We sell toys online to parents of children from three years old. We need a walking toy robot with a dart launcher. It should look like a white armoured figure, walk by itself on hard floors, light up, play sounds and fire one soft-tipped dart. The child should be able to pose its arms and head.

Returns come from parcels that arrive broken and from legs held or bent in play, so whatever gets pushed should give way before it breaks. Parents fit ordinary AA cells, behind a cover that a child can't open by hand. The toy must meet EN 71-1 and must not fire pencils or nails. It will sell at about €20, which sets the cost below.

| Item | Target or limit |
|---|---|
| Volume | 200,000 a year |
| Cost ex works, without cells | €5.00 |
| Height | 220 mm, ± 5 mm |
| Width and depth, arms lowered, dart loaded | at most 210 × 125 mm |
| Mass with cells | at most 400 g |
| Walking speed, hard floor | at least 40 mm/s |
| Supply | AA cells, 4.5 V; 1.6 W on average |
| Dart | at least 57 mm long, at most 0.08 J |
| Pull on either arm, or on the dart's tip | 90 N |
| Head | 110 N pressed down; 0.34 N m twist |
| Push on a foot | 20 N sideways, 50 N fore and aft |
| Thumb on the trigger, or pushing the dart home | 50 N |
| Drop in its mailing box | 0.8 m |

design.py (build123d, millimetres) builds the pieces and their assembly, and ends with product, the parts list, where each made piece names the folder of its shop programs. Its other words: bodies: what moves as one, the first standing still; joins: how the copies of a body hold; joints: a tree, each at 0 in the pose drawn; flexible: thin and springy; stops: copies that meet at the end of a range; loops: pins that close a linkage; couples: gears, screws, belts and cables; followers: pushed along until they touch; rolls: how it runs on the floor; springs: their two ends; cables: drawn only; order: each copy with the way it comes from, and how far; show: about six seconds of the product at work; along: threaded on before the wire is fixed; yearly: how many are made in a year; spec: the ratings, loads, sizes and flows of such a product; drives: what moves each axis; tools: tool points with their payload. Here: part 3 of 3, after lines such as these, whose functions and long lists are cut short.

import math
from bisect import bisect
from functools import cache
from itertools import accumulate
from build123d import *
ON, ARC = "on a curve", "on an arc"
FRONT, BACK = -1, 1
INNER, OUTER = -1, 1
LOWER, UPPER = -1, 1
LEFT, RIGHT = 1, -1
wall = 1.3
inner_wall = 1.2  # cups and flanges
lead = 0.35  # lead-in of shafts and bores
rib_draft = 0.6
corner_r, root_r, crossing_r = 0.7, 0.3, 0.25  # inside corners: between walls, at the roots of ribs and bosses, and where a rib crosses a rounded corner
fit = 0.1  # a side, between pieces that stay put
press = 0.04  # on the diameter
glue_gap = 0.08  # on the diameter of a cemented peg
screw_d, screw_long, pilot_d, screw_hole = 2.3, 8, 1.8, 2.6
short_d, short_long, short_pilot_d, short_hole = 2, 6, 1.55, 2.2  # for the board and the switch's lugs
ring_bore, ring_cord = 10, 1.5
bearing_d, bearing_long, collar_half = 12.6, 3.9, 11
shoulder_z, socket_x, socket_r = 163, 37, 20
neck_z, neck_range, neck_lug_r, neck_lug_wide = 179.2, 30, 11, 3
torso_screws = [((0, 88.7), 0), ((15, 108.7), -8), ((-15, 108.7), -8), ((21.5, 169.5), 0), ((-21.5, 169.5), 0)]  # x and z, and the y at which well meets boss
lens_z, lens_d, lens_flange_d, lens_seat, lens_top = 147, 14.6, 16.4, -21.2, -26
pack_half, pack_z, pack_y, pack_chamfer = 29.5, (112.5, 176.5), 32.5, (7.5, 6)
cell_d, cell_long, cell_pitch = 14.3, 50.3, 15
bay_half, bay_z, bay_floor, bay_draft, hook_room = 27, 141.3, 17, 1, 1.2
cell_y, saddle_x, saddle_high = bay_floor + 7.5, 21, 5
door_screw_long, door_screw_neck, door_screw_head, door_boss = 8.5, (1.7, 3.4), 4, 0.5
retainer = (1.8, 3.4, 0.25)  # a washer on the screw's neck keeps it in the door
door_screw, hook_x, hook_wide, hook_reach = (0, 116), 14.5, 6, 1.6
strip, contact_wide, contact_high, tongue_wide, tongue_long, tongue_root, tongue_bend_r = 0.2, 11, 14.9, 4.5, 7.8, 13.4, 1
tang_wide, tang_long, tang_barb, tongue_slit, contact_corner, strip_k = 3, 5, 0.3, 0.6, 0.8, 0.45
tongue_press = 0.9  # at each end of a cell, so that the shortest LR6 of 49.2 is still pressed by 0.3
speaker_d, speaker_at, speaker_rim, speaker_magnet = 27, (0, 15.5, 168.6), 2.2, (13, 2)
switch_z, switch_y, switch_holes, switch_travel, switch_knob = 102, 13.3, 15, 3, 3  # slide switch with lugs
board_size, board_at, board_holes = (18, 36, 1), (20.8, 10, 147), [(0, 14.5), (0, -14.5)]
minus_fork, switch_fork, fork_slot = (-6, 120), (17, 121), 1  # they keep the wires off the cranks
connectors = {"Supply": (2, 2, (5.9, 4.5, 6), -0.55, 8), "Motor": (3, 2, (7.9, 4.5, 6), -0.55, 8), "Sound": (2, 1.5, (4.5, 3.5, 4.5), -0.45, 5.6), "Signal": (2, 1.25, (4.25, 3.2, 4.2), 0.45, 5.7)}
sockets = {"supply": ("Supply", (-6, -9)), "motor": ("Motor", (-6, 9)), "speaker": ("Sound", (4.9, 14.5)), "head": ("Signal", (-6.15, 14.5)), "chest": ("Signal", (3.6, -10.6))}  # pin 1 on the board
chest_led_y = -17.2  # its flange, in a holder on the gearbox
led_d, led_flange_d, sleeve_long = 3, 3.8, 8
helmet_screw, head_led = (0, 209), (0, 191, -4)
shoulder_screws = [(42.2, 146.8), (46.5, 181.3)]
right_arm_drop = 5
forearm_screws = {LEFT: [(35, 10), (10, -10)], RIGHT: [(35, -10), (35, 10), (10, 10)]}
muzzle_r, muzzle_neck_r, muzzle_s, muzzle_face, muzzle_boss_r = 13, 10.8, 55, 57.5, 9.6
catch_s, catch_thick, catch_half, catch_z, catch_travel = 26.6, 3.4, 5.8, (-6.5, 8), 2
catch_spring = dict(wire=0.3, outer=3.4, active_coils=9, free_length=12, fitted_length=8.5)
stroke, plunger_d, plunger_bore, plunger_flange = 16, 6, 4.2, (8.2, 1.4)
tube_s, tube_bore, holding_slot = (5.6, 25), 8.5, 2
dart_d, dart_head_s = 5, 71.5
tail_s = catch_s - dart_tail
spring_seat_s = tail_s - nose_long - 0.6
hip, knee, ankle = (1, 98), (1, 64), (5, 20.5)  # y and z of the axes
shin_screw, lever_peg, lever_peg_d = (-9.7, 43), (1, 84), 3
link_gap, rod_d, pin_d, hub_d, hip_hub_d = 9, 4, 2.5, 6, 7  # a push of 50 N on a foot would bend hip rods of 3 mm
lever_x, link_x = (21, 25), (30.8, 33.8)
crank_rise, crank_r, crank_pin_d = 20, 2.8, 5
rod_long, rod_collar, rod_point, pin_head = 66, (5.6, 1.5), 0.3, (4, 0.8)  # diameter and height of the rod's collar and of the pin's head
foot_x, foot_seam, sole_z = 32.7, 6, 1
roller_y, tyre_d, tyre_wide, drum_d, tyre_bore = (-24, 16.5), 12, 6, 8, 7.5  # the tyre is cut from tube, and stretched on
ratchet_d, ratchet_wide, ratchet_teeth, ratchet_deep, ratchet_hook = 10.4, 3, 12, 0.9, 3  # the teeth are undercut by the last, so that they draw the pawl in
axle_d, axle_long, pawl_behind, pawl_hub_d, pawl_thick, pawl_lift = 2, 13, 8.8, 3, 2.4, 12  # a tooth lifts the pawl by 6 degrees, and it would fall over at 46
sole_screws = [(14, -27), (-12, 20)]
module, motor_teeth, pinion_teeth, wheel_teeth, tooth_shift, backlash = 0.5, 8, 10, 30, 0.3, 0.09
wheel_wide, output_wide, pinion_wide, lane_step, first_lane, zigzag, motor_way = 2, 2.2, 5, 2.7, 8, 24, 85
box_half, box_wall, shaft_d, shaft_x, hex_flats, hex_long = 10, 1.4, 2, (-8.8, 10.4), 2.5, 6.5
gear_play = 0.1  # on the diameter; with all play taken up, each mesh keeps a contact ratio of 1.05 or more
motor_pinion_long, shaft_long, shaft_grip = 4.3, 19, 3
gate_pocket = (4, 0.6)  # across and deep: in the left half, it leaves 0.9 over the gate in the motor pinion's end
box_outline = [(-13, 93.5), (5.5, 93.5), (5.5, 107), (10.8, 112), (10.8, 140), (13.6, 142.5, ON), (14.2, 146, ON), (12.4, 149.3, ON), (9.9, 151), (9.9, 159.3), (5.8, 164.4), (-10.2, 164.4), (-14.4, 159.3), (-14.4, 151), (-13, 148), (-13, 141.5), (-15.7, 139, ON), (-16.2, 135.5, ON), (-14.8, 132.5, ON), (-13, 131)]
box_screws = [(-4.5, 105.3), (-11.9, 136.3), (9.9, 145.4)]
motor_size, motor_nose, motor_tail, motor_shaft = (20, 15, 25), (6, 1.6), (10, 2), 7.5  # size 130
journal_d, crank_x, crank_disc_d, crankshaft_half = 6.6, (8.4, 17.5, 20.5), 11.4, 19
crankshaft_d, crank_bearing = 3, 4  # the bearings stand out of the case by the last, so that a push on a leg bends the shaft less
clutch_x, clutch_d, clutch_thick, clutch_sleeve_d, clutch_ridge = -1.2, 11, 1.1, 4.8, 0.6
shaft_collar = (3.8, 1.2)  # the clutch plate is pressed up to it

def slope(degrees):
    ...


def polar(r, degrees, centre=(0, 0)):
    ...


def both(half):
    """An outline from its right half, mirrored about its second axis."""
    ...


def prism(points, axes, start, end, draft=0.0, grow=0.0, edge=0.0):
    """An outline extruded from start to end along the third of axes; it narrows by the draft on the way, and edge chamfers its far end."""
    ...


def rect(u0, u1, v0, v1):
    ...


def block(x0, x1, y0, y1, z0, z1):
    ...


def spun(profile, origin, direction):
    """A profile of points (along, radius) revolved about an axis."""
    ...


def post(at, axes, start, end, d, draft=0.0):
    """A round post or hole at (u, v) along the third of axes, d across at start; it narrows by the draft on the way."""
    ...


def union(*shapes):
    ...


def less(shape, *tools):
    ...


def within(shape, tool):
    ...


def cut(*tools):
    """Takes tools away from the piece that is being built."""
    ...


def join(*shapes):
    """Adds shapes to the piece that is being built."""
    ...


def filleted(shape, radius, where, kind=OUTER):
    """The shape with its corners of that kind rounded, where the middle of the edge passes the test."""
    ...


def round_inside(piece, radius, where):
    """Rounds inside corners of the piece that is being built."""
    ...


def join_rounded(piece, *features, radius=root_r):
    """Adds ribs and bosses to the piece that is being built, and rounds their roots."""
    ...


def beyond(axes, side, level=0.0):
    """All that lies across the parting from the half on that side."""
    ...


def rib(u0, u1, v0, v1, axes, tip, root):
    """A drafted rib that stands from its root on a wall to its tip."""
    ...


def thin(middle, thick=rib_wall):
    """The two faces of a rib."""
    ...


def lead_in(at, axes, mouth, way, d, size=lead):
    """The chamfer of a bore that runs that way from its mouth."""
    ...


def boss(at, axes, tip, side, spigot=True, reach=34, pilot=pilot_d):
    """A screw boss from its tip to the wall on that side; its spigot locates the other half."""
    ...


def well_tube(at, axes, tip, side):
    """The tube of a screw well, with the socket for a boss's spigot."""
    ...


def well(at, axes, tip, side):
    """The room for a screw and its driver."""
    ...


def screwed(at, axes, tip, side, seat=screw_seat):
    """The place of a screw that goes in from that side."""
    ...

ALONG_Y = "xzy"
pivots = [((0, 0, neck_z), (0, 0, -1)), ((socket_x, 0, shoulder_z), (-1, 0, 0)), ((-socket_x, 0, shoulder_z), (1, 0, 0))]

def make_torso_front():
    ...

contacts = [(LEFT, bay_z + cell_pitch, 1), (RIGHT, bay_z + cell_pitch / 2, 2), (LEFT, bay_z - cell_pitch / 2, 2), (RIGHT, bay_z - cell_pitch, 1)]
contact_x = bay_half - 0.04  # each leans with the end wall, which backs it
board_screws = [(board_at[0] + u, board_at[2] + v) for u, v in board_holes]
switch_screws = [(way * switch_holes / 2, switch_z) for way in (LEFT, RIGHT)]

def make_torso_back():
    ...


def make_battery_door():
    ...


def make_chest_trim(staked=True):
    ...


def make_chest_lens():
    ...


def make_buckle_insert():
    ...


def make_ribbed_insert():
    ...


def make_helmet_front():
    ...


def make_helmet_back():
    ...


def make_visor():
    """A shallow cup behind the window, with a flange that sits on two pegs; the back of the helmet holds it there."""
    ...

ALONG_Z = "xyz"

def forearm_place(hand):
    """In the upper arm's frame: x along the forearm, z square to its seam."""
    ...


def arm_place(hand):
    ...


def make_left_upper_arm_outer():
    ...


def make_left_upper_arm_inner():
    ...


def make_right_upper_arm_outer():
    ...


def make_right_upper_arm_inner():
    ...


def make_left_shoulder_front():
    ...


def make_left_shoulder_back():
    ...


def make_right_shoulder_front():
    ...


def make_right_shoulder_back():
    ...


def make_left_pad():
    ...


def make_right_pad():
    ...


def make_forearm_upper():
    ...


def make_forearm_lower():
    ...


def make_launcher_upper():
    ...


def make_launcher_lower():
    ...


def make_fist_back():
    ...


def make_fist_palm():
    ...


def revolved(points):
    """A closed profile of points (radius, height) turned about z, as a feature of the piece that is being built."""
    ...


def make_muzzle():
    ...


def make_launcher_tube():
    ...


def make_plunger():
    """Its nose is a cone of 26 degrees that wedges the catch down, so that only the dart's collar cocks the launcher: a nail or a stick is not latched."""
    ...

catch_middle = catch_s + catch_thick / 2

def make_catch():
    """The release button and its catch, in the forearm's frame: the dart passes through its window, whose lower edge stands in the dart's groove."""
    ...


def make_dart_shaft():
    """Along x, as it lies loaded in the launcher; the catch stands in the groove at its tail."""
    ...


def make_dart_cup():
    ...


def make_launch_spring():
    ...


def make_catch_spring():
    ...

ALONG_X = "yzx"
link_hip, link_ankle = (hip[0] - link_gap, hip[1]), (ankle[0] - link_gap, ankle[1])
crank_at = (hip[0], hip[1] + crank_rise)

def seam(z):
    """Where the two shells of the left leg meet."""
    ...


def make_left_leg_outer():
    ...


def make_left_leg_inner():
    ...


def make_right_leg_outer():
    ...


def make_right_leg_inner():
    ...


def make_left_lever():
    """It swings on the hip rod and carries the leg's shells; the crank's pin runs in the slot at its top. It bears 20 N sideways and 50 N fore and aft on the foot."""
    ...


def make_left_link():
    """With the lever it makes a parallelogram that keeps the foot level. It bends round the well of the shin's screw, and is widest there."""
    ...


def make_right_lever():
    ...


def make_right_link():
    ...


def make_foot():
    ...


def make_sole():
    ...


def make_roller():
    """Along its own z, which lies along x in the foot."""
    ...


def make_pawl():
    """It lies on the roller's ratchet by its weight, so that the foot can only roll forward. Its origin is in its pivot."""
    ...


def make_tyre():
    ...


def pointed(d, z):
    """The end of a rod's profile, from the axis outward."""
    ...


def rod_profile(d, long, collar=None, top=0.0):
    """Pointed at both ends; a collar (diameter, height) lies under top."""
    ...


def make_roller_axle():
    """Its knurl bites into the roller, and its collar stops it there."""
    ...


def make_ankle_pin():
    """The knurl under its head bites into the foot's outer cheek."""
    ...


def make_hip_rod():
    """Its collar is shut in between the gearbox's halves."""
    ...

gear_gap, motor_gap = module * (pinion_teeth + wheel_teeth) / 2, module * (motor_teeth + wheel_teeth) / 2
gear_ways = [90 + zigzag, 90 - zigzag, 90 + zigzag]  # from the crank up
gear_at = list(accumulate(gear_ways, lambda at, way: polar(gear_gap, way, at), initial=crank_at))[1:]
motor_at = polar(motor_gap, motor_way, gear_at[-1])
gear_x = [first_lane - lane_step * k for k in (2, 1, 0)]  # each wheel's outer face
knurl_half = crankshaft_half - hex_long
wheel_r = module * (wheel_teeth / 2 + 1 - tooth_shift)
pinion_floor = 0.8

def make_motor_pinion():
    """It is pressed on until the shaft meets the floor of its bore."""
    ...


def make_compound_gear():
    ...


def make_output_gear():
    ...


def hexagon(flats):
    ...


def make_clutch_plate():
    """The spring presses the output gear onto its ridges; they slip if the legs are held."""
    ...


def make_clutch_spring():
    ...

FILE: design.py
def make_crank():
    """Along its own z, measured from the robot's middle; the pin lies on its x axis."""
    (start, disc, face), r = crank_x, journal_d / 2
    shoulder = box_half + crank_bearing + 0.2
    with BuildPart() as crank:
        revolved([(0, start), (r - 0.3, start), (r, start + 0.3), (r, shoulder), (r + 0.7, shoulder), (r + 0.8, disc), (crank_disc_d / 2, disc), (crank_disc_d / 2, face), (0, face)])
        join(spun([(face - 1, crank_pin_d / 2), (lever_x[1] - 0.3, crank_pin_d / 2), (lever_x[1], crank_pin_d / 2 - 0.3)], (crank_r, 0, 0), (0, 0, 1)))
        cut(post((crank_r, 0), ALONG_Z, lever_x[1] + 1, face, 1.8, 1))
        bore = (crankshaft_d - press) / 2
        cut(spun([(start, bore + lead), (start + lead, bore), (knurl_half, bore), (knurl_half + 0.8, hex_flats / 2 - 0.1)], (0, 0, 0), (0, 0, 1)), prism(hexagon(hex_flats + 0.04), ALONG_Z, knurl_half - 1, crankshaft_half))
    return crank.part


hex_corner, collar_face = hex_flats / math.sqrt(3), clutch_x + clutch_thick
crankshaft_end = [(crankshaft_d / 2, knurl_half), (hex_corner, knurl_half), (hex_corner, crankshaft_half - 0.6), (hex_flats / 2 - lead, crankshaft_half), (0, crankshaft_half)]
crankshaft_collar = [(crankshaft_d / 2, collar_face), (shaft_collar[0] / 2, collar_face), (shaft_collar[0] / 2, collar_face + shaft_collar[1]), (crankshaft_d / 2, collar_face + shaft_collar[1])]
crankshaft_profile = [(r, -z) for r, z in crankshaft_end[::-1]] + crankshaft_collar + crankshaft_end


def make_crankshaft():
    """The hexagons at its ends enter their sockets 2.4 before the knurl bites, and set the cranks half a turn apart; each crank is pressed on until the shaft meets its floor."""
    with BuildPart() as shaft:
        revolved(crankshaft_profile)
        for way in (LOWER, UPPER):
            with BuildSketch(Plane.XY.offset(way * knurl_half)):
                Circle(crankshaft_d)
                RegularPolygon(hex_flats / 2, 6, major_radius=False, mode=Mode.SUBTRACT)
            extrude(amount=way * hex_long, mode=Mode.SUBTRACT)
    return shaft.part


gear_shaft_profile = rod_profile(shaft_d, shaft_long)


def make_gear_shaft():
    with BuildPart() as shaft:
        revolved(gear_shaft_profile)
    return shaft.part

def can(grow):
    """The outline of the motor's can in y and z."""
    r, flat = motor_size[0] / 2 + grow, motor_size[1] / 2 + grow
    y = math.sqrt(r * r - flat * flat)
    return [(motor_at[0] + u, motor_at[1] + v, *on) for u, v, *on in ((y, -flat), (r, 0, ON), (y, flat), (-y, flat), (-r, 0, ON), (-y, -flat))]


def gearbox_form(under, side):
    form = prism(box_outline, ALONG_X, -side * (0.2 + 0.1 * under), side * (box_half - under), 1, -under)
    if under == box_wall:
        form = filleted(form, corner_r, lambda at: side * at.X > box_half - under - fit)
    if side == LEFT:
        return form
    end = -motor_size[2] - fit - inner_wall + under * inner_wall / box_wall
    return union(form, prism(can(0), ALONG_X, -box_half + under + 0.6, end, rib_draft, 1.5 - under * inner_wall / box_wall))


def gearbox_core(side):
    return union(gearbox_form(box_wall / 2, side), beyond(ALONG_X, side, side * 0.3))


rod_boss_x = rod_collar[1] / 2 + fit


def bearing_tip(k, side):
    """Where the boss of a gear's shaft ends, beside the gear."""
    return gear_x[k] + 0.15 if side == LEFT else gear_x[k] - wheel_wide - pinion_wide - 0.15


def led_seat():
    """The room for the chest's LED, which the two halves shut in, and the way out for its leads."""
    y, body_r, flange_r = chest_led_y, (led_d + glue_gap) / 2, (led_flange_d + 2 * fit) / 2
    return [spun([(-fit, flange_r), (1 + fit, flange_r), (1 + fit, body_r), (4, body_r)], (0, y, lens_z), (0, -1, 0)), block(-5, 5, y - 0.5, y + 4.1, lens_z - 1.1, lens_z + 1.1)]


def gearbox_holes(side):
    holes = [post(crank_at, ALONG_X, side * 7, side * (box_half + crank_bearing + 1), journal_d + gear_play + 0.02), lead_in(crank_at, ALONG_X, side * (box_half - box_wall), side, journal_d + gear_play, 0.2)]
    if side == LEFT:
        return holes + [well(at, ALONG_X, 0, side) for at in box_screws]
    y, z = motor_at
    return holes + [post(motor_at, ALONG_X, -24, -30, motor_tail[0] + 0.2), prism(rect(y - 8, y + 8, z - 1.5, z + 1.5), ALONG_X, -24, -30)]


def gearbox_half(side):
    with BuildPart() as box:
        join(gearbox_form(0, side), prism(rect(chest_led_y - 2.1, -12.5, lens_z - 3.1, lens_z + 3.1), ALONG_X, -side * 0.1, side * 3.1, 1))
        cut(gearbox_form(box_wall, side))
        cut(beyond(ALONG_X, side))
        if side == RIGHT:
            round_inside(box, root_r, lambda at: at.X < -motor_size[2])
        free, *inside = [(well_tube if side == LEFT else boss)(at, ALONG_X, 0, side) for at in box_screws]
        join_rounded(box, within(free, gearbox_core(side)))
        inside += [post(at, ALONG_X, side * rod_boss_x, side * 12, rod_d + 2.6, -rib_draft) for at in (hip, link_hip)]
        for (y, z), way in ((hip, BACK), (link_hip, FRONT)):  # two ribs tie each rod's boss to the case
            inside += [rib(*tie, ALONG_X, side * (rod_boss_x + 0.2), side * 12) for tie in ((y - 1, y + 1, z - 4, z - 2), (y + way * 2, y + way * 4.2, z - 1, z + 1))]
        for k, at in enumerate(gear_at):
            tip = bearing_tip(k, side)
            bearing = post(at, ALONG_X, tip, side * 12, shaft_d + 2.1, -rib_draft)
            if side == RIGHT and k == 2:  # it runs on as a flat under the motor
                bearing = less(post(at, ALONG_X, tip, -27, shaft_d + 2.1, -rib_draft), prism(can(0.03), ALONG_X, -motor_size[2] - fit, 5, -rib_draft))
            if side == LEFT and k < 2:  # open toward the next wheel, which passes the bare shaft by 1.1
                bearing = less(bearing, post(gear_at[k + 1], ALONG_X, box_half - box_wall + 0.2, tip - 1, 2 * gear_gap - 0.9, -rib_draft))
            inside.append(bearing)
        if side == RIGHT:  # the bosses in the case's lugs are tied to its wall
            inside += [rib(y + math.copysign(1.4, y), y + math.copysign(4, y), z - 1.7, z + 1.7, ALONG_X, 0, -12) for y, z in box_screws[1:]]
        if side == LEFT:  # a collar, open toward the first wheel, takes the motor's nose
            bore = motor_nose[0] + 0.15
            inside.append(less(post(motor_at, ALONG_X, 0.05, 12, bore + 2.4, -rib_draft), post(motor_at, ALONG_X, -1, 13, bore, rib_draft), lead_in(motor_at, ALONG_X, 0.05, LEFT, bore), post(gear_at[2], ALONG_X, -1, 13, 2 * wheel_r + 1.2, rib_draft)))
        join(within(Compound(inside), gearbox_core(side)))
        root, end = side * (box_half - 0.3), box_half + crank_bearing
        braces = [rib(-12, 10, *thin(crank_at[1] + way * 1.9, inner_wall), ALONG_X, side * (end - 0.3), root) for way in (LOWER, UPPER)]
        join(post(crank_at, ALONG_X, root, side * end, journal_d + 3.2, 1), *braces)  # the crank's bearing, braced to the front and back of the case
        if side == LEFT:
            join(*(post(at, ALONG_X, box_half - 0.3, shaft_x[1] + 1, shaft_d + 2.4, 3) for at in gear_at))
            pocket_d, pocket_deep = gate_pocket
            join(post(motor_at, ALONG_X, box_half - 0.3, box_half + pocket_deep, pocket_d + 2, 3))
            cut(post(motor_at, ALONG_X, box_half - box_wall - 0.2, box_half - box_wall + pocket_deep, pocket_d, 3))
        cut(*gearbox_holes(side), *shaft_holes(side), *led_seat())
    return box.part


def shaft_holes(side):
    """The seats of the gears' shafts and of the hip rods, each with its lead-in. The gears' shafts are pressed into the right half, down to their seats' floors."""
    holes = []
    for k, at in enumerate(gear_at):
        floor, tip = shaft_x[side == LEFT], bearing_tip(k, side)
        loose = floor + shaft_grip * (side == RIGHT)
        holes += [post(at, ALONG_X, loose, -side * 3, shaft_d + gear_play, -rib_draft), lead_in(at, ALONG_X, tip, side, shaft_d + gear_play + 2 * abs(loose - tip) * slope(rib_draft))]
        if side == RIGHT:
            holes += [post(at, ALONG_X, floor, loose + 0.5, shaft_d - press / 2)]
    for at in (hip, link_hip):
        holes += [post(at, ALONG_X, side * (box_half + 0.2), 0, rod_d + 0.06, -rib_draft), lead_in(at, ALONG_X, side * rod_boss_x, side, rod_d + 0.25)]
    return holes


def make_gearbox_left():
    return gearbox_half(LEFT)


def make_gearbox_right():
    return gearbox_half(RIGHT)


# ---------------------------------------------------------------- Electrics and bought parts

tongue_lift = contact_x + (tongue_root - tongue_long) * slope(bay_draft) - cell_long / 2 - strip
tongue_angle = math.degrees(math.asin((tongue_lift + tongue_press) / tongue_long))
tongue_flat = tongue_long + math.radians(tongue_angle) * (tongue_bend_r + strip_k * strip)
tang_side = [(tang_wide / 2 - tang_barb, -tang_long), (tang_wide / 2 + tang_barb, -wall - fit), (tang_wide / 2, -wall - fit), (tang_wide / 2, 0)]


def tongue_places(cells):
    return [cell_pitch * (k - (cells - 1) / 2) for k in range(cells)]


def contact(cells):
    """A plate with a lanced tongue for each cell, and a tang that is pressed through the bay's floor, where its barbs catch behind."""
    wide, r = contact_wide + (cells - 1) * cell_pitch, tongue_bend_r
    centre = (tongue_root, strip + r)
    inner, outer = ([polar(radius, 270 - tongue_angle * k / 2, centre) for k in range(3)] for radius in (r, r + strip))
    tips = [polar(tongue_long, 180 - tongue_angle, side[2]) for side in (inner, outer)]
    with BuildPart() as plate:
        with BuildSketch() as blank:
            Rectangle(wide, contact_high, align=(Align.CENTER, Align.MIN))
            fillet(blank.vertices(), contact_corner)
            Polygon(*both([(0, -tang_long), *tang_side, (0, 0)]), align=None)
            with Locations(*[(x, tongue_root) for x in tongue_places(cells)]):
                Rectangle(tongue_wide + 2 * tongue_slit, tongue_flat + tongue_slit, align=(Align.CENTER, Align.MAX), mode=Mode.SUBTRACT)
        extrude(amount=strip)
        for x in tongue_places(cells):
            with BuildSketch(Plane.YZ.offset(x)):
                with BuildLine():
                    ThreePointArc(*inner)
                    Polyline(inner[2], *tips, outer[2])
                    ThreePointArc(*outer[::-1])
                    Line(outer[0], inner[0])
                make_face()
            extrude(amount=tongue_wide / 2, both=True)
    return plate.part


def make_end_contact():
    return contact(1)


def make_bridge_contact():
    return contact(2)


def make_board():
    with BuildPart() as board:
        with BuildSketch():
            Rectangle(*board_size[:2])
            with Locations(*board_holes):
                Circle(short_hole / 2, mode=Mode.SUBTRACT)
        extrude(amount=board_size[2])
    return board.part


def tapping_screw(d, long):
    r, head, high = d / 2, 0.95 * d, 0.83 * d
    with BuildPart() as screw:
        revolved([(0, -long), (0.1 * d, -long), (r, 0.8 * d - long), (r, 0), (head, 0), (head, 0.48 * d), (0.64 * d, high), (0, high)])
        with Locations((0, 0, high)):
            Box(head, 0.5, high, mode=Mode.SUBTRACT)
            Box(0.5, head, high, mode=Mode.SUBTRACT)
    return screw.part


def make_screw():
    return tapping_screw(screw_d, screw_long)


def make_short_screw():
    return tapping_screw(short_d, short_long)


def make_door_screw():
    r, head, (neck_d, neck_end) = screw_d / 2, door_screw_head / 2, door_screw_neck
    with BuildPart() as screw:
        revolved([(0, -door_screw_long), (0.25, -door_screw_long), (r, 1.4 - door_screw_long), (r, -neck_end), (neck_d / 2, -neck_end), (neck_d / 2, neck_d / 2 - head - 0.2), (head, -0.2), (head, 0), (0, 0)])
        Box(2, 0.5, 1.8, mode=Mode.SUBTRACT)
        Box(0.5, 2, 1.8, mode=Mode.SUBTRACT)
    return screw.part


def make_retaining_washer():
    bore, outside, thick = retainer
    with BuildPart() as washer:
        revolved(rect(bore / 2, outside / 2, 0, thick))
    return washer.part


def make_o_ring():
    with BuildPart() as ring:
        Torus((ring_bore + ring_cord) / 2, ring_cord / 2)
    return ring.part


def make_cell():
    r = cell_d / 2
    with BuildPart() as cell:
        revolved([(0, 0), (r - 0.4, 0), (r, 0.5), (r, 48.6), (r - 0.4, 49.1), (2.55, 49.1), (2.55, cell_long), (0, cell_long)])
    return cell.part


def make_led():
    with BuildPart() as led:
        revolved([(0, 0), (led_flange_d / 2, 0), (led_flange_d / 2, 1), (led_d / 2, 1), (led_d / 2, 3.66), (1.06, 4.72, ON), (0, 5.16)])
        Box(3, 0.5, 4, align=(Align.CENTER, Align.CENTER, Align.MAX))
    return led.part


terminal_gap, terminal_long = 13, 3.4


def make_motor():
    wide, flats, long = motor_size
    with BuildPart() as motor:
        with BuildSketch():
            Circle(wide / 2)
            Rectangle(wide, flats, mode=Mode.INTERSECT)
        extrude(amount=-long)
        Cylinder(motor_nose[0] / 2, motor_nose[1], align=(Align.CENTER, Align.CENTER, Align.MIN))
        with Locations((0, 0, -long)):
            Cylinder(motor_tail[0] / 2, motor_tail[1], align=(Align.CENTER, Align.CENTER, Align.MAX))
            with GridLocations(terminal_gap, 0, 2, 1):
                Box(0.4, 2, terminal_long, align=(Align.CENTER, Align.CENTER, Align.MAX))
        cut(post((0, 0), ALONG_Z, 3, -long, shaft_d + 0.06), post((0, 0), ALONG_Z, -3, 5 - long, 12.4))
    return motor.part


def make_motor_rotor():
    long = motor_size[2]
    with BuildPart() as rotor:
        revolved([(0, 0.1 - long), (shaft_d / 2, 0.1 - long), (shaft_d / 2, 5.2 - long), (6, 5.2 - long), (6, -3.2), (shaft_d / 2, -3.2), *pointed(shaft_d, motor_shaft)[::-1]])
    return rotor.part


def make_capacitor():
    with BuildPart() as capacitor:
        Cylinder(2, 1.6)
        fillet(capacitor.edges().filter_by(GeomType.CIRCLE), 0.6)
        Box(terminal_gap - 0.4, 0.5, 0.5)
    return capacitor.part


def make_sleeve():
    with BuildPart() as sleeve:
        Cylinder(1.25, sleeve_long)
        Cylinder(0.95, sleeve_long, mode=Mode.SUBTRACT)
    return sleeve.part


def make_speaker():
    r, (magnet_d, magnet) = speaker_d / 2, speaker_magnet
    with BuildPart() as speaker:
        revolved([(0, -magnet), (magnet_d / 2, -magnet), (magnet_d / 2, 0), (r, 0), (r, speaker_rim), (r - 1.2, speaker_rim), (4, 1), (0, 1.6)])
    return speaker.part


switch_body = (10.4, 5.7, 4.5)


def make_switch():
    long, wide, deep = switch_body
    top = (Align.CENTER, Align.CENTER, Align.MAX)
    with BuildPart() as switch:
        Box(switch_holes + 4.5, wide, 0.5, align=top)
        Box(long, wide, deep + 0.5, align=top)
        with GridLocations(switch_holes, 0, 2, 1):
            Hole(short_hole / 2)
        with Locations((0, 0, -deep - 0.5)):
            with GridLocations(3, 0, 3, 1):
                Box(0.5, 1.5, 2, align=top)
        Box(switch_knob + switch_travel, switch_knob + 0.1, 1, align=top, mode=Mode.SUBTRACT)
        with Locations((0, 0, -0.5)):
            Box(switch_knob + switch_travel + 2.2, switch_knob + 1.1, 2.1, align=top, mode=Mode.SUBTRACT)
    return switch.part


def make_switch_slider():
    with BuildPart() as slider:
        with Locations((0, 0, -2.55)):
            Box(switch_knob + 2, switch_knob + 1, 2, align=(Align.CENTER, Align.CENTER, Align.MIN))
            Box(switch_knob, switch_knob, 12, align=(Align.CENTER, Align.CENTER, Align.MIN))
    return slider.part


def plug_nose(kind, tight=0.0):
    """The part of a plug that enters its socket, with the rib that keys it."""
    _, _, (long, wide, high), *_ = connectors[kind]
    u, v = (long + tight) / 2 - 0.5, (wide + tight) / 2 - 0.6
    return prism(both([(0, -v), (u, -v), (u, v), (0.5, v), (0.5, wide / 2), (0, wide / 2)]), ALONG_Z, 1.2, high)


def make_socket(kind):
    """Its pins are soldered through the board, and left out"""
    with BuildPart() as socket:
        Box(*connectors[kind][2], align=(Align.CENTER, Align.CENTER, Align.MIN))
        cut(plug_nose(kind))
    return socket.part


def make_plug(kind):
    poles, pitch, (long, wide, high), beside, top = connectors[kind]
    with BuildPart() as plug:
        join(plug_nose(kind, press), block(-long / 2, long / 2, -wide / 2, wide / 2, high, top))
        with Locations((0, -beside, top)):
            with GridLocations(pitch, 0, poles, 1):
                Box(1, 1, 2, mode=Mode.SUBTRACT)
    return plug.part


# ---------------------------------------------------------------- Places

X, Y, Z = Vector(1, 0, 0), Vector(0, 1, 0), Vector(0, 0, 1)
HANDS = (LEFT, RIGHT)


def placed(origin, z_dir, x_dir=None):
    return Plane(origin, x_dir=x_dir, z_dir=z_dir).location


def across(at, x, way=1, phase=0):
    """On an axis along x through (y, z), turned by a phase."""
    return placed((x, *at), X * way, (0, *polar(1, phase)))


def meshing(phase, way, count):
    """The phase of a pinion that meshes with a wheel of that phase, lying that way from it."""
    return way + 180 + 180 / count - (phase - way) * wheel_teeth / count


gear_phase = list(accumulate(gear_ways, lambda phase, way: meshing(phase, way, pinion_teeth), initial=90))
shoulder_place = {LEFT: Location(), RIGHT: Pos(0, 0, shoulder_z) * Rot(right_arm_drop, 0, 0) * Pos(0, 0, -shoulder_z)}
upper_place = {hand: shoulder_place[hand] * arm_place(hand) for hand in HANDS}
fore_place = {hand: upper_place[hand] * forearm_place(hand) for hand in HANDS}
barrel_place = fore_place[RIGHT] * placed((0, 0, 0), X, Y)
foot_place = {hand: Pos(hand * foot_x, 0, 0) for hand in HANDS}
roller_places = [foot_place[hand] * across((y, foot_seam), 0) for hand in HANDS for y in roller_y]
pawl_places = [place * Pos(pawl_behind, 0, 0) for place in roller_places]
board_place = placed(board_at, -Y, X)


def contact_place(end, z):
    return placed((end * contact_x, bay_floor, z), Y * slope(bay_draft) - X * end, Z * end)


def socket_place(name):
    kind, (u, v) = sockets[name]
    poles, pitch, _, beside, _ = connectors[kind]
    return board_place * Pos(u + (poles - 1) * pitch / 2, v + beside, board_size[2])


def mirrored_screw(hand, at, axes, tip, side):
    """The place of a screw in the left piece, or in its mirror image."""
    place = Plane(screwed(at, axes, tip, side))
    return placed((hand * place.origin.X, place.origin.Y, place.origin.Z), (hand * place.z_dir.X, place.z_dir.Y, place.z_dir.Z))


screw_places = {
    "torso": [screwed(at, ALONG_Y, y, BACK) for at, y in torso_screws],
    "gearbox": [screwed(at, ALONG_X, 0, LEFT) for at in box_screws],
    "head": [screwed(helmet_screw, ALONG_Y, 0, BACK)],
}
for hand, name in zip(HANDS, ("left", "right")):
    screw_places[name + " shoulder"] = [shoulder_place[hand] * mirrored_screw(hand, at, ALONG_Y, 0, BACK) for at in shoulder_screws]
    screw_places[name + " upper arm"] = [upper_place[hand] * screwed((0, 0), ALONG_Z, 0, -hand)]
    screw_places[name + " forearm"] = [fore_place[hand] * screwed(at, ALONG_Z, 0, LOWER) for at in forearm_screws[hand]]
    screw_places[name + " leg"] = [mirrored_screw(hand, at, ALONG_X, seam(at[1]), INNER) for at in (knee, shin_screw)]
    screw_places[name + " foot"] = [foot_place[hand] * screwed(at, ALONG_Z, foot_seam, LOWER) for at in sole_screws]

if __name__ == "__main__":
    screw, short_screw, o_ring, cell, led = make_screw(), make_short_screw(), make_o_ring(), make_cell(), make_led()
    end_contact, bridge_contact, signal_socket, signal_plug = make_end_contact(), make_bridge_contact(), make_socket("Signal"), make_plug("Signal")
    compound_gear, gear_shaft, crank, hip_rod, ankle_pin = make_compound_gear(), make_gear_shaft(), make_crank(), make_hip_rod(), make_ankle_pin()
    foot, sole, roller, tyre, roller_axle, pawl = make_foot(), make_sole(), make_roller(), make_tyre(), make_roller_axle(), make_pawl()
    assembly = Compound(children=[
        Location() * make_torso_back(),  # Torso back-1
        Location() * make_torso_front(),  # Torso front-1
        Location() * make_chest_trim(),  # Chest trim-1
        placed((0, lens_seat, lens_z), -Y) * make_chest_lens(),  # Chest lens-1
        Location() * make_buckle_insert(),  # Buckle insert-1
        Location() * make_ribbed_insert(),  # Ribbed insert-1
        Location() * make_battery_door(),  # Battery door-1
        screwed(door_screw, ALONG_Y, pack_y + 0.05, BACK, wall + door_boss) * make_door_screw(),  # Door screw-1
        screwed(door_screw, ALONG_Y, pack_y - retainer[2] - fit, BACK, 0) * make_retaining_washer(),  # Retaining washer-1
        *[contact_place(end, z) * end_contact for end, z, cells in contacts if cells == 1],  # End contact
        *[contact_place(end, z) * bridge_contact for end, z, cells in contacts if cells == 2],  # Bridge contact
        *[across((cell_y, bay_z + k * cell_pitch), -way * cell_long / 2, way) * cell for k, way in ((1, 1), (0, -1), (-1, 1))],  # Cell
        board_place * make_board(),  # Board-1
        socket_place("supply") * make_socket("Supply"),  # Supply socket-1
        socket_place("supply") * make_plug("Supply"),  # Supply plug-1
        socket_place("motor") * make_socket("Motor"),  # Motor socket-1
        socket_place("motor") * make_plug("Motor"),  # Motor plug-1
        socket_place("speaker") * make_socket("Sound"),  # Sound socket-1
        socket_place("speaker") * make_plug("Sound"),  # Sound plug-1
        *[socket_place(name) * signal_socket for name in ("head", "chest")],  # Signal socket
        *[socket_place(name) * signal_plug for name in ("head", "chest")],  # Signal plug
        Pos(speaker_at) * make_speaker(),  # Speaker-1
        placed((0, switch_y, switch_z), Y, X) * make_switch(),  # Switch-1
        placed((-switch_travel / 2, switch_y, switch_z), Y, X) * make_switch_slider(),  # Switch slider-1
        placed((0, chest_led_y, lens_z), -Y, X) * led,  # LED-1
        placed((head_led[0], head_led[2] + 2, head_led[1]), -Y, X) * led,  # LED-2
        Location() * make_gearbox_right(),  # Gearbox right-1
        Location() * make_gearbox_left(),  # Gearbox left-1
        across(motor_at, 0) * make_motor(),  # Motor-1
        across(motor_at, 0) * make_motor_rotor(),  # Motor rotor-1
        across(motor_at, -motor_size[2] - motor_tail[1] - 1) * make_capacitor(),  # Capacitor-1
        across(motor_at, motor_shaft + pinion_floor, -1, meshing(gear_phase[3], motor_way, motor_teeth)) * make_motor_pinion(),  # Motor pinion-1
        *[across(at, x, -1, phase) * compound_gear for at, x, phase in zip(gear_at, gear_x, gear_phase[1:])],  # Compound gear
        *[across(at, shaft_x[0] + shaft_long / 2) * gear_shaft for at in gear_at],  # Gear shaft
        across(crank_at, 0, 1, 90) * make_crankshaft(),  # Crankshaft-1
        across(crank_at, clutch_x, -1, 90) * make_clutch_plate(),  # Clutch plate-1
        across(crank_at, clutch_x, -1, 90) * make_output_gear(),  # Output gear-1
        across(crank_at, -crank_x[0]) * make_clutch_spring(),  # Clutch spring-1
        *[across(crank_at, 0, hand, 90 * hand) * crank for hand in HANDS],  # Crank
        *[across(at, 0) * hip_rod for at in (hip, link_hip)],  # Hip rod
        Location() * make_left_lever(),  # Left lever-1
        Location() * make_right_lever(),  # Right lever-1
        Location() * make_left_link(),  # Left link-1
        Location() * make_right_link(),  # Right link-1
        Location() * make_left_leg_outer(),  # Left leg outer-1
        Location() * make_left_leg_inner(),  # Left leg inner-1
        Location() * make_right_leg_outer(),  # Right leg outer-1
        Location() * make_right_leg_inner(),  # Right leg inner-1
        *[foot_place[hand] * foot for hand in HANDS],  # Foot
        *[foot_place[hand] * sole for hand in HANDS],  # Sole
        *[foot_place[hand] * across(at, 0, hand) * ankle_pin for hand in HANDS for at in (ankle, link_ankle)],  # Ankle pin
        *[place * roller for place in roller_places],  # Roller
        *[place * tyre for place in roller_places],  # Tyre
        *[place * pawl for place in pawl_places],  # Pawl
        *[place * Pos(0, 0, ratchet_wide / 2) * roller_axle for place in roller_places],  # Roller axle
        Location() * make_helmet_front(),  # Helmet front-1
        Location() * make_helmet_back(),  # Helmet back-1
        Location() * make_visor(),  # Visor-1
        Pos(0, 0, neck_z) * make_sleeve(),  # Sleeve-1
        *[placed(Vector(origin) + Vector(way) * bearing_long / 2, way) * o_ring for origin, way in pivots],  # O-ring
        shoulder_place[LEFT] * make_left_shoulder_front(),  # Left shoulder front-1
        shoulder_place[LEFT] * make_left_shoulder_back(),  # Left shoulder back-1
        shoulder_place[LEFT] * make_left_pad(),  # Left pad-1
        upper_place[LEFT] * make_left_upper_arm_outer(),  # Left upper arm outer-1
        upper_place[LEFT] * make_left_upper_arm_inner(),  # Left upper arm inner-1
        fore_place[LEFT] * make_forearm_upper(),  # Forearm upper-1
        fore_place[LEFT] * make_forearm_lower(),  # Forearm lower-1
        fore_place[LEFT] * make_fist_back(),  # Fist back-1
        fore_place[LEFT] * make_fist_palm(),  # Fist palm-1
        shoulder_place[RIGHT] * make_right_shoulder_front(),  # Right shoulder front-1
        shoulder_place[RIGHT] * make_right_shoulder_back(),  # Right shoulder back-1
        shoulder_place[RIGHT] * make_right_pad(),  # Right pad-1
        upper_place[RIGHT] * make_right_upper_arm_outer(),  # Right upper arm outer-1
        upper_place[RIGHT] * make_right_upper_arm_inner(),  # Right upper arm inner-1
        fore_place[RIGHT] * make_launcher_upper(),  # Launcher upper-1
        fore_place[RIGHT] * make_launcher_lower(),  # Launcher lower-1
        barrel_place * make_muzzle(),  # Muzzle-1
        barrel_place * make_launcher_tube(),  # Launcher tube-1
        barrel_place * make_plunger(),  # Plunger-1
        barrel_place * Pos(0, 0, tube_s[0] + inner_wall) * make_launch_spring(),  # Launch spring-1
        fore_place[RIGHT] * make_catch(),  # Catch-1
        fore_place[RIGHT] * Pos(catch_middle, 0, catch_z[0] - catch_spring["fitted_length"]) * make_catch_spring(),  # Catch spring-1
        fore_place[RIGHT] * make_dart_shaft(),  # Dart shaft-1
        barrel_place * Pos(0, 0, dart_head_s) * make_dart_cup(),  # Dart cup-1
        *[place * screw for places in screw_places.values() for place in places],  # Screw
        *[place * short_screw for place in [screwed(at, ALONG_Y, board_at[1], FRONT, board_size[2]) for at in board_screws] + [screwed(at, ALONG_Y, switch_y, FRONT, 0.5) for at in switch_screws]],  # Short screw
    ])


# ---------------------------------------------------------------- Product


def point(place, *local):
    return list((place * Pos(*local)).position)


def toward(place, way):
    return list((place * Pos(way)).position - place.position)


def put(copies, way=None, travel=30, **more):
    move = {"put": [copies] if isinstance(copies, str) else copies, **more}
    return move if way is None else {**move, "from": list(way), "travel": travel}


def group(name, *steps):
    return {"group": name, "steps": list(steps)}


def numbered(name, *numbers):
    return [f"{name}-{n}" for n in numbers]


def made(material, finish, *names, **more):
    return {name: {"folder": name.lower().replace(" ", "_"), "material": material, "finish": finish, **more} for name in names}


def handed(*names):
    return [f"{side} {name}" for side in ("Left", "Right") for name in names]


def hinge(name, on, moves, at, axis=X, **more):
    return {"name": name, "type": "hinge", "on": on, "moves": moves, "at": list(at), "axis": list(axis), **more}


def slide(name, on, moves, at, axis, travel, **more):
    return {"name": name, "type": "slide", "on": on, "moves": moves, "at": list(at), "axis": list(axis), "range": [0, travel], **more}


first_screw = dict(zip(screw_places, accumulate(map(len, screw_places.values()), initial=1)))
screws = {name: numbered("Screw", *range(first, first + len(screw_places[name]))) for name, first in first_screw.items()}
swing = round(math.degrees(math.asin(crank_r / crank_rise)), 2)
pace = 2 * (hip[1] - ankle[1]) * crank_r / crank_rise - 3.8
aim, launcher_up = Vector(toward(fore_place[RIGHT], X)), Vector(toward(fore_place[RIGHT], Z))
sides = [(LEFT, "left", "Left", 1), (RIGHT, "right", "Right", 2)]
roller_names = [f"{name} {end} roller" for _, name, _, _ in sides for end in ("front", "rear")]
pawl_names = [name.replace("roller", "pawl") for name in roller_names]
socket_copies, plug_copies = ([f"Supply {part}-1", f"Motor {part}-1", f"Sound {part}-1", *numbered(f"Signal {part}", 1, 2)] for part in ("socket", "plug"))


def leg_steps(hand, name, Name, n):
    pair = (2 * n - 1, 2 * n)
    rollers = [group(roller_names[k - 1], put(f"Roller-{k}"), put(f"Tyre-{k}", -X, 10), put(f"Roller axle-{k}", X, 16)) for k in pair]
    linkage = group(name + " linkage", put(f"Foot-{n}"), put(f"{Name} link-1", Z), put(f"{Name} lever-1", path=[[0, 0, 8.5], [0, 30, 0]]), put(numbered("Ankle pin", *pair), X * hand, 45))
    return [*rollers, linkage, group(
        name + " leg",
        put(f"Sole-{n}"), *(put("@" + roller["group"], Z, 15) for roller in rollers), put(numbered("Pawl", *pair), (0, *polar(1, 65)), 15), put(f"@{name} linkage", Z, 20), put(screws[name + " foot"], -Z, 15),
        put(f"{Name} leg inner-1", -X * hand, 35), put(f"{Name} leg outer-1", X * hand, 35), put(screws[name + " leg"], -X * hand),
    )]


def arm_steps(hand, name, Name, n):
    out, up, behind = Vector(toward(upper_place[hand], Z * hand)), Vector(toward(fore_place[hand], Z)), Vector(toward(shoulder_place[hand], Y))
    if hand == LEFT:
        shell, aside = "Forearm", [group("fist", put("Fist back-1"), put("Fist palm-1", toward(fore_place[LEFT], -Y), 15))]
        inside = [put("@fist", up)]
    else:
        shell, aside = "Launcher", [group("spring tube", put("Launcher tube-1"), put("Launch spring-1", aim, 25), put("Plunger-1", aim, 25))]
        # The gripper's pin stands in the tube's notch and holds the plunger back until muzzle and catch lie in; drawn out, it lets the plunger forward through both to its stop
        inside = [put("@spring tube", up), put("Muzzle-1", up), put("Catch spring-1", up), put("Catch-1", up, 35)]
    return [
        *aside,
        group(name + " upper arm", put(f"{Name} upper arm outer-1"), put(f"{Name} upper arm inner-1", -out, 20), put(screws[name + " upper arm"], -out, 20)),
        group(name + " forearm", put(f"{shell} lower-1"), *inside, put(f"@{name} upper arm", up, 35), put(f"{shell} upper-1", up, 35), put(screws[name + " forearm"], -up)),
        group(name + " shoulder front", put(f"{Name} shoulder front-1"), put(f"{Name} pad-1", -behind)),
        group(name + " arm", put(f"@{name} forearm"), put(f"{Name} shoulder back-1", behind, 35), put(f"@{name} shoulder front", -behind, 30), put(screws[name + " shoulder"], behind), put(f"O-ring-{n + 1}", in_place="opened")),
    ]


def wire(colour, *points):
    """A PVC-covered wire of 0.9 mm through points on the torso; a point with a fourth entry lies on that body."""
    spots = [Vector(p[:3]) for p in points]
    ways = [((b - a).normalized() if b != a else Vector()) + ((c - b).normalized() if c != b else Vector()) for a, b, c in zip(spots[:1] + spots, spots, spots[1:] + spots[-1:])]
    return {"d": 0.9, "finish": colour + " plastic", "through": [[p[3] if len(p) > 3 else "torso", list(at), list(way.normalized())] for p, at, way in zip(points, spots, ways)]}


def into_plug(name, pin):
    """The last two points of a wire that ends in that pin of a plug."""
    kind, (u, v) = sockets[name]
    _, pitch, _, _, top = connectors[kind]
    return [tuple(point(board_place, u + (pin - 1) * pitch, v, board_size[2] + top + out)) for out in (2, 0)]


def through_fork(at, y, way):
    return [tuple(Vector(at[0], y, at[1]) + way * step) for step in (-2, 0, 2)]


def pulled(hand, n):
    """An arm that is pulled swings until the pull runs from its shoulder through its hand."""
    return list((Vector(point(fore_place[hand], muzzle_s, 0, 0)) - Vector(pivots[n][0])).normalized())


motor_y, motor_z = motor_at
terminal_x = -motor_size[2] - terminal_long
tang_y = bay_floor - tang_long
sleeve_ends = [neck_z + way * sleeve_long / 2 for way in (LOWER, UPPER)]

product = {
    "name": "Walking toy robot with dart launcher",
    "yearly": 200000,
    "pieces": {
        **made("ABS", "white plastic", "Torso back", "Torso front", "Battery door", "Helmet front", "Helmet back", *handed("shoulder front", "shoulder back", "leg outer", "leg inner"), "Forearm upper", "Forearm lower", "Launcher upper", "Launcher lower", *handed("link"), "Catch", "Foot", "Sole"),
        **made("ABS", "#e6dfc8 plastic", "Launcher tube"),
        **made("PA6-GF30", "#e6dfc8 plastic", "Gearbox left", "Gearbox right", *handed("lever")),
        **made("ABS", "black plastic", *handed("pad"), "Fist back", "Fist palm", "Muzzle"),
        **made("ABS", "#b9bcc2 paint", *handed("upper arm outer", "upper arm inner")),
        **made("ABS", "#6a9e3c paint", "Chest trim", set=True),
        **made("ABS", "#6a9e3c plastic", "Buckle insert", "Ribbed insert"),
        **made("PS", "#101012 plastic", "Visor", "Chest lens"),  # smoked: dark until its LED lights

        **made("acetal (POM)", "white plastic", "Motor pinion", "Compound gear", "Output gear", "Clutch plate", "Crank", "Roller", "Pawl", "Plunger"),
        **made("PP", "#555a63 plastic", "Dart shaft"),
        **made("TPE", "#f2401c plastic", "Dart cup"),
        **made("rubber NR", "black rubber", "Tyre"),
        **made("cold-heading steel C10C", "nickel", "Gear shaft", "Ankle pin", "Roller axle"),
        **made("bolt steel 23MnB4", "nickel", "Hip rod", "Crankshaft"),
        **made("spring steel", "steel", "Clutch spring", "Launch spring", "Catch spring"),
        **made("spring steel", "nickel", "End contact", "Bridge contact", flexible=True),
        **made("FR4", "green", "Board"),
        "Screw": {"bought": f"TAPPING {screw_d}x{screw_long}"},
        "Short screw": {"bought": f"TAPPING {short_d}x{short_long}"},
        "Door screw": {"bought": f"captive countersunk tapping screw {screw_d}x{door_screw_long}", "material": "steel", "finish": "nickel", "threads": [{"male": True, "d": screw_d, "pitch": -1, "from": [0, 0, -door_screw_neck[1]], "to": [0, 0, -door_screw_long]}]},
        "Retaining washer": {"bought": "PET retaining washer {} x {} x {}".format(*retainer), "material": "PET", "finish": "black plastic", "flexible": True},
        "O-ring": {"bought": f"ORING {ring_bore}x{ring_cord}"},
        "Cell": {"bought": "CELL AA", "grams": 23},  # alkaline
        "LED": {"bought": f"LED {led_d}"},
        "Motor": {"bought": "brushed DC motor size 130, 4.5 V 1.1 W, 7500 rpm, knurled shaft", "material": "steel", "finish": "zinc steel", "grams": 11},
        "Motor rotor": {"bought": "brushed DC motor size 130, 4.5 V 1.1 W, 7500 rpm, knurled shaft", "material": "steel", "finish": "steel", "grams": 6},
        **{
            f"{kind} {part}": {"bought": f"{series} {part}, {connectors[kind][0]} poles, {amps} A", "material": "PA6", "finish": "#f0ead8 plastic", "grams": 0.1}
            for kind, series, amps in (("Supply", "JST PH 2.0", 2), ("Motor", "JST PH 2.0", 2), ("Sound", "JST ZH 1.5", 1), ("Signal", "Molex PicoBlade 1.25", 1)) for part in ("socket", "plug")
        },
        "Capacitor": {"bought": "ceramic disc capacitor 100 nF 50 V", "material": "ceramic", "finish": "#c9772b plastic", "grams": 0.1},
        "Sleeve": {"bought": "heat-shrink sleeve 2.4 mm", "material": "PVC", "finish": "black plastic", "grams": 0.03},
        "Speaker": {"bought": "speaker 27 mm 32 ohm 0.5 W", "material": "steel", "finish": "black plastic", "grams": 4},
        "Switch": {"bought": "slide switch with lugs on 15 mm centres, 12 V 2 A", "material": "steel", "finish": "zinc steel", "grams": 0.9},
        "Switch slider": {"bought": "slide switch with lugs on 15 mm centres, 12 V 2 A", "material": "acetal (POM)", "finish": "black plastic", "grams": 0.2},
    },
    "bodies": {
        "torso": ["Torso back-1"],
        "switch slider": ["Switch slider-1"],
        "rotor": ["Motor rotor-1", "Motor pinion-1"],
        **{f"gear {n}": [f"Compound gear-{n}"] for n in (1, 2, 3)},
        "crank": ["Crankshaft-1", "Clutch plate-1", "Output gear-1", "Clutch spring-1", "Crank-1", "Crank-2"],
        **{name + " leg": [f"{Name} lever-1", f"{Name} leg outer-1", f"{Name} leg inner-1", *screws[name + " leg"]] for _, name, Name, _ in sides},
        **{name + " link": [f"{Name} link-1"] for _, name, Name, _ in sides},
        **{name + " foot": [f"Foot-{n}", f"Sole-{n}", *numbered("Ankle pin", 2 * n - 1, 2 * n), *screws[name + " foot"]] for _, name, _, n in sides},
        **{name: [f"Roller-{k}", f"Tyre-{k}", f"Roller axle-{k}"] for k, name in enumerate(roller_names, 1)},
        **{name: [f"Pawl-{k}"] for k, name in enumerate(pawl_names, 1)},
        "head": ["Helmet front-1", "Helmet back-1", "Visor-1", "LED-2", "Sleeve-1", "O-ring-1", *screws["head"]],
        **{
            name + " arm": [*(f"{Name} {piece}-1" for piece in ("shoulder front", "shoulder back", "pad", "upper arm outer", "upper arm inner")), f"O-ring-{n + 1}", *screws[name + " shoulder"], *screws[name + " upper arm"], *screws[name + " forearm"]]
            + (["Forearm upper-1", "Forearm lower-1", "Fist back-1", "Fist palm-1"] if hand == LEFT else ["Launcher upper-1", "Launcher lower-1", "Muzzle-1", "Launcher tube-1", "Launch spring-1", "Catch spring-1"])
            for hand, name, Name, n in sides
        },
        "catch": ["Catch-1"],
        "plunger": ["Plunger-1"],
        "dart": ["Dart shaft-1", "Dart cup-1"],
    },
    "joins": [
        ["Chest trim-1", "Torso front-1", "stake"],
        *([copy, "Torso front-1", "glue"] for copy in ("Buckle insert-1", "Ribbed insert-1")),
        *([copy, "Torso back-1", "press"] for copy in numbered("End contact", 1, 2) + numbered("Bridge contact", 1, 2)),  # by their barbed tangs
        ["LED-1", "Gearbox right-1", "glue"],
        ["LED-2", "Helmet back-1", "glue"],
        *([f"{Name} pad-1", f"{Name} shoulder front-1", "glue"] for _, _, Name, _ in sides),
        ["Fist palm-1", "Fist back-1", "glue"],
        ["Dart cup-1", "Dart shaft-1", "overmould"],
        ["Capacitor-1", "Motor-1", "solder"],
        *([copy, "Board-1", "solder"] for copy in socket_copies),
        *([plug, socket, "press"] for plug, socket in zip(plug_copies, socket_copies)),  # by their friction locks
        # Motor shaft, crankshaft, ankle pins and axles are knurled where they are pressed in, and drawn plain
        ["Motor pinion-1", "Motor rotor-1", "press"],
        *([copy, "Gearbox right-1", "press"] for copy in numbered("Gear shaft", 1, 2, 3)),
        *([copy, "Crankshaft-1", "press"] for copy in ("Clutch plate-1", "Crank-1", "Crank-2")),
        *([f"Ankle pin-{k}", f"Foot-{(k + 1) // 2}", "press"] for k in (1, 2, 3, 4)),
        *([f"{piece}-{k}", f"Roller-{k}", "press"] for k in (1, 2, 3, 4) for piece in ("Tyre", "Roller axle")),
    ],
    "joints": [
        hinge("crank", "torso", "crank", (0, *crank_at)),
        *(hinge(f"gear {n}", "torso", f"gear {n}", (0, *at)) for n, at in enumerate(gear_at, 1)),
        hinge("rotor", "torso", "rotor", (0, *motor_at)),
        *(hinge(name + " hip", "torso", name + " leg", (hand * lever_x[0], *hip), range=[-swing, swing]) for hand, name, _, _ in sides),
        *(hinge(name + " link", "torso", name + " link", (hand * lever_x[0], *link_hip), range=[-swing, swing]) for hand, name, _, _ in sides),
        *(hinge(name + " ankle", name + " leg", name + " foot", (hand * foot_x, *ankle), range=[-swing, swing]) for hand, name, _, _ in sides),
        *(hinge(name, name.split()[0] + " foot", name, place.position) for name, place in zip(roller_names, roller_places)),
        *(hinge(name, name.split()[0] + " foot", name, place.position, range=[-pawl_lift, 0]) for name, place in zip(pawl_names, pawl_places)),
        hinge("neck", "torso", "head", pivots[0][0], Z, range=[-neck_range, neck_range], holds_by=["O-ring-1", "Torso back-1"]),
        *(hinge(name + " shoulder", "torso", name + " arm", pivots[n][0], holds_by=[f"O-ring-{n + 1}", "Torso back-1"]) for _, name, _, n in sides),
        slide("switch", "torso", "switch slider", (0, switch_y, switch_z), X, switch_travel, holds_by=["Switch slider-1", "Switch-1"]),
        slide("button", "right arm", "catch", point(fore_place[RIGHT], catch_middle, 0, 0), -launcher_up, catch_travel),
        slide("dart", "right arm", "dart", point(fore_place[RIGHT], muzzle_s, 0, 0), aim, 60, comes_out=True, after={"button": catch_travel}),
        slide("plunger", "right arm", "plunger", point(fore_place[RIGHT], tail_s, 0, 0), aim, stroke),
    ],
    "stops": [
        *({"joint": "neck", "at": at, "between": ["Helmet front-1", "Torso front-1"]} for at in (-neck_range, neck_range)),
        *({"joint": "switch", "at": at, "between": ["Switch slider-1", "Switch-1"]} for at in (0, switch_travel)),
        *({"joint": name, "at": -pawl_lift, "between": [f"Pawl-{k}", f"Foot-{(k + 1) // 2}"]} for k, name in enumerate(pawl_names, 1)),
        {"joint": "button", "at": 0, "between": ["Catch-1", "Launcher upper-1"]},
        {"joint": "button", "at": catch_travel, "between": ["Catch-1", "Launcher lower-1"]},
        {"joint": "plunger", "at": stroke, "between": ["Plunger-1", "Launcher lower-1"]},
    ],
    "loops": [
        *({"between": [name + " link", name + " foot"], "at": [hand * foot_x, *link_ankle], "axis": [1, 0, 0]} for hand, name, _, _ in sides),
        *({"between": [name + " leg", "crank"], "type": "slot", "at": [hand * sum(lever_x) / 2, crank_at[0], crank_at[1] + hand * crank_r], "axis": [1, 0, 0], "along": [0, 0, 1]} for hand, name, _, _ in sides),
    ],
    "couples": [
        {"follows": "gear 1", "drive": "crank", "ratio": -wheel_teeth / pinion_teeth, "between": ["Compound gear-1", "Output gear-1"]},
        *({"follows": f"gear {n}", "drive": f"gear {n - 1}", "ratio": -wheel_teeth / pinion_teeth, "between": numbered("Compound gear", n, n - 1)} for n in (2, 3)),
        {"follows": "rotor", "drive": "gear 3", "ratio": -wheel_teeth / motor_teeth, "between": ["Motor pinion-1", "Compound gear-3"]},
    ],
    "followers": [
        {"joint": "plunger", "between": ["Plunger-1", "Dart shaft-1"], "toward": 1},
        *({"joint": name, "between": [f"Pawl-{k}", f"Roller-{k}"], "toward": 1} for k, name in enumerate(pawl_names, 1)),
    ],
    "springs": [
        {"copy": "Launch spring-1", "from": ["right arm", point(fore_place[RIGHT], tube_s[0] + inner_wall, 0, 0)], "to": ["plunger", point(fore_place[RIGHT], spring_seat_s, 0, 0)]},
        {"copy": "Catch spring-1", "from": ["right arm", point(fore_place[RIGHT], catch_middle, 0, catch_z[0] - catch_spring["fitted_length"])], "to": ["catch", point(fore_place[RIGHT], catch_middle, 0, catch_z[0])]},
    ],
    # No roller is driven: the feet slide forward in turn, and the one that pushes back is locked
    "rolls": {"along": [0, -1, 0], "wheels": [[name, f"Tyre-{k}"] for k, name in enumerate(roller_names, 1)]},
    # 0.7 mN m at 7500 rpm through 101 to 1 at 65 %; the clutch slips at about 75 mN m, a third of the motor's stall torque
    "drives": [{"joint": "crank", "by": ["Motor-1", "Motor rotor-1"], "rated": 0.045, "peak": 0.075, "speed": 445}],
    "tools": [{"on": "Muzzle-1", "at": point(fore_place[RIGHT], muzzle_face, 0, 0), "payload_kg": 0.002}],
    # Supply: one rail of 4.5 V from three AA cells in series, 0.4 A running, 0.5 A with the clutch slipping, and 1 A for a moment as the motor starts.
    # Plus runs from its end contact through the slide switch, the only stop, which cuts everything; with minus it ends in the 2-pole PH plug (2 A).
    # On the board a diode guards against cells put in backwards, and a resettable fuse of 1 A against a short.
    # Motor: 0.25 A, 0.9 A stalled, from transistor Q1 with a freewheel diode, by the red and black pair in front of the gearbox and the 3-pole PH plug (2 A); 100 nF across its terminals.
    # Speaker: 32 ohm, 0.14 A, from the voice chip through transistor Q2, by the yellow pair and the ZH plug (1 A), which fits no other socket.
    # Chest LED: 6 mA from the chip, green pair. Visor LED: 6 mA from the chip, blue pair up the hollow neck. Each ends in a PicoBlade plug (1 A), with the same pins.
    # All five plugs go in from the front before the chest goes on, and no wire runs to the chest. There are no brakes, encoders or sensors.
    "cables": [
        wire("red", (contact_x, tang_y, bay_z + cell_pitch), (25, 13.8, 151), (19.5, 14.3, 143), (16.6, 14.3, 134), (16.8, 14.3, 126.5), *through_fork(switch_fork, 14.2, -Z), (14.5, 13.8, 116.2), (8, 13.6, 115.2), (3, 11.5, 109.5), (0.5, 7.6, 106), (0, 7.2, switch_z + 0.7)),
        wire("red", (3, 7.2, switch_z + 0.7), (3.5, 7.6, 106), (6, 11, 109.5), (9.5, 12.2, 114.3), (14.5, 12.4, 116), *through_fork(switch_fork, 12.8, Z), (16.6, 10.4, 126.6), (16, 4, 128), (15.2, -2.5, 130.5), (14.8, -3.8, 135), *into_plug("supply", 1)),
        wire("black", (-contact_x, tang_y, bay_z - cell_pitch), (-25, 14.2, 124.5), (-15, 14, 120.4), *through_fork(minus_fork, 13.4, X), (3, 13.8, 119.8), (10, 14.2, 119.8), (13.4, 13.2, 123), (13.8, 9.5, 127), (14.5, 3, 127.2), (16.4, -3, 129.5), (16.8, -4, 135), *into_plug("supply", 2)),
        wire("red", (terminal_x, motor_y + terminal_gap / 2, motor_z), (-29, 2.6, 158.6), (-29, -5, 160), (-27.6, -11.4, 160), (-22, -14.8, 159.6), (-10, -15.8, 159), (6, -15.8, 158.6), (12.6, -12.5, 157.6), (14.8, -6, 156.2), *into_plug("motor", 1)),
        wire("black", (terminal_x, motor_y - terminal_gap / 2, motor_z), (-28.2, -11.6, 156.4), (-24, -14.8, 157.4), (-10, -15.8, 157.6), (6, -15.8, 157.2), (15, -13, 156.2), (18.8, -6, 156), *into_plug("motor", 3)),
        wire("green", (1.5, chest_led_y + 1.6, lens_z + 0.3), (6, -15.6, 147.4), (15, -14, 145), (23.4, -7.5, 139.4), (25.6, -2, 136.6), *into_plug("chest", 2)),
        wire("green", (-1.3, chest_led_y + 1.6, lens_z - 0.55), (2.5, -15.6, 146.4), (6, -15.6, 146.2), (14.5, -13.8, 143.6), (22.4, -7.2, 138.6), (24.4, -2, 136.5), *into_plug("chest", 1)),
        wire("yellow", (8.5, 11, speaker_at[2]), (9.6, 9, 166.2), (12, 3, 165.2), (16, -2, 164.6), (22.5, -3.4, 163), (25.7, -1.4, 161.7), *into_plug("speaker", 1)),
        wire("yellow", (6, 8, speaker_at[2]), (8, 6.4, 166.2), (11.4, 1.8, 165.6), (15.6, -3.2, 164.8), (23, -4.6, 163), (27.2, -1.8, 161.7), *into_plug("speaker", 2)),
        wire("blue", *into_plug("head", 2)[::-1], (15.4, -3.4, 162), (11.4, -4.2, 165.4), (5, -1.6, 168), (1.6, -0.5, 171), *((0, -0.47, z, "head") for z in sleeve_ends), (0.3, -0.9, 187, "head"), (0.5, -0.9, head_led[1] - 0.25, "head")),
        wire("blue", *into_plug("head", 1)[::-1], (14, -2.2, 162.2), (10.6, -2.6, 165.6), (5, -0.2, 168), (1.6, 0.5, 171), *((0, 0.47, z, "head") for z in sleeve_ends), (-0.4, 0.8, 187, "head"), (-0.5, 1, head_led[1] - 0.25, "head")),
    ],
    "order": [
        group("motor", put(["Motor-1", "Motor rotor-1"]), put("Motor pinion-1", X, 10)),
        group("clutch", put("Crankshaft-1"), put("Clutch plate-1", -X), put("Output gear-1", -X), put("Clutch spring-1", -X)),
        *(step for side in sides for step in leg_steps(*side)),
        group(
            "drive",
            put("Gearbox right-1"), put("@motor", X, 40), put("Capacitor-1", -X, 10), put(numbered("Gear shaft", 1, 2, 3), X), put("@clutch", X, 35),
            *(put(f"Compound gear-{n}", X, 25) for n in (1, 2, 3)), put("LED-1", X, 10), put(numbered("Hip rod", 1, 2), X, 45), put("Gearbox left-1", X, 45), put(screws["gearbox"], X, 20),  # the rods guide the left half onto the shafts
            put("Crank-1", X, 20), put("Crank-2", -X, 20), put("@left leg", X), put("@right leg", -X),
        ),
        *(step for side in sides for step in arm_steps(*side)),
        group("nape", put("Helmet back-1"), put("LED-2", -Y, 15), put("Sleeve-1", -Y, 15)),
        group("head", put("Helmet front-1"), put("Visor-1", Y), put("@nape", Y), put(screws["head"], Y), put("O-ring-1", in_place="opened")),  # each O-ring is stretched over its peg's flange
        group("chest", put("Torso front-1"), put("Chest lens-1", -Y, 15), put("Chest trim-1", -Y), put(["Buckle insert-1", "Ribbed insert-1"], -Y, 10)),
        group("board", put("Board-1"), put(socket_copies, -Y, 10)),
        put("Torso back-1"),
        put(numbered("End contact", 1, 2) + numbered("Bridge contact", 1, 2), Y),
        put("Speaker-1", -Y, 40),
        put(["Switch-1", "Switch slider-1"], -Y),
        put("@board", -Y),
        put(numbered("Short screw", 1, 2, 3, 4), -Y),
        put("@drive", -Y, 70),
        put("@head", -Y, 50),
        put(plug_copies, -Y, 30),
        put("@left arm", -Y, 50),
        put("@right arm", -Y, 50),
        put("@chest", -Y, 40),
        put(screws["torso"], Y, 45),
        put(numbered("Cell", 1, 2, 3), Y),
        put("Retaining washer-1", Y, 10),  # the door screw is driven through it, and stays in it
        put("Battery door-1", path=[[0, 0, -hook_reach - 0.4], [0, 15, 0]]),
        put("Door screw-1", Y, 15),
        group("dart", put("Dart shaft-1"), put("Dart cup-1", in_place="poured")),  # the cup is injected over the shaft's barb
        put("@dart", aim, 40, aside={"Catch-1": list(-launcher_up * catch_travel)}),
    ],
    "show": [
        {"move": {"switch": switch_travel}, "light": True, "seconds": 0.3},
        {"move": {"crank": 3 * 360, "roll": round(3 * 2 * pace)}, "seconds": 2.5, "steady": True},
        {"move": {"right shoulder": -45, "left shoulder": 25, "neck": -neck_range}, "seconds": 1.2},
        {"move": {"button": catch_travel}, "seconds": 0.3},
        {"move": {"dart": 60}, "seconds": 0.3},
        {"move": {"right shoulder": -90, "left shoulder": -60, "neck": neck_range}, "seconds": 1.4},
    ],
    "spec": {
        "grams": 370,
        "size": [None, None, 220], "volts": 4.5, "watts": 1.6,
        # The pull, the pressure and the twist of EN 71-1, a child's push on a leg, and a thumb on the button
        "loads": [
            {"on": "Muzzle-1", "newtons": 90, "way": pulled(RIGHT, 2)},
            {"on": "Fist back-1", "newtons": 90, "way": pulled(LEFT, 1)},
            {"on": "Helmet front-1", "newtons": 110, "way": [0, 0, -1]},
            {"joint": "neck", "newton_metres": 0.34},
            {"on": "Dart cup-1", "newtons": 90, "way": list(aim)},
            {"on": "Foot-1", "newtons": 20, "way": [1, 0, 0]},
            {"on": "Foot-1", "newtons": 50, "way": [0, -1, 0]},
            {"joint": "button", "newtons": 50},
        ],
    },
}
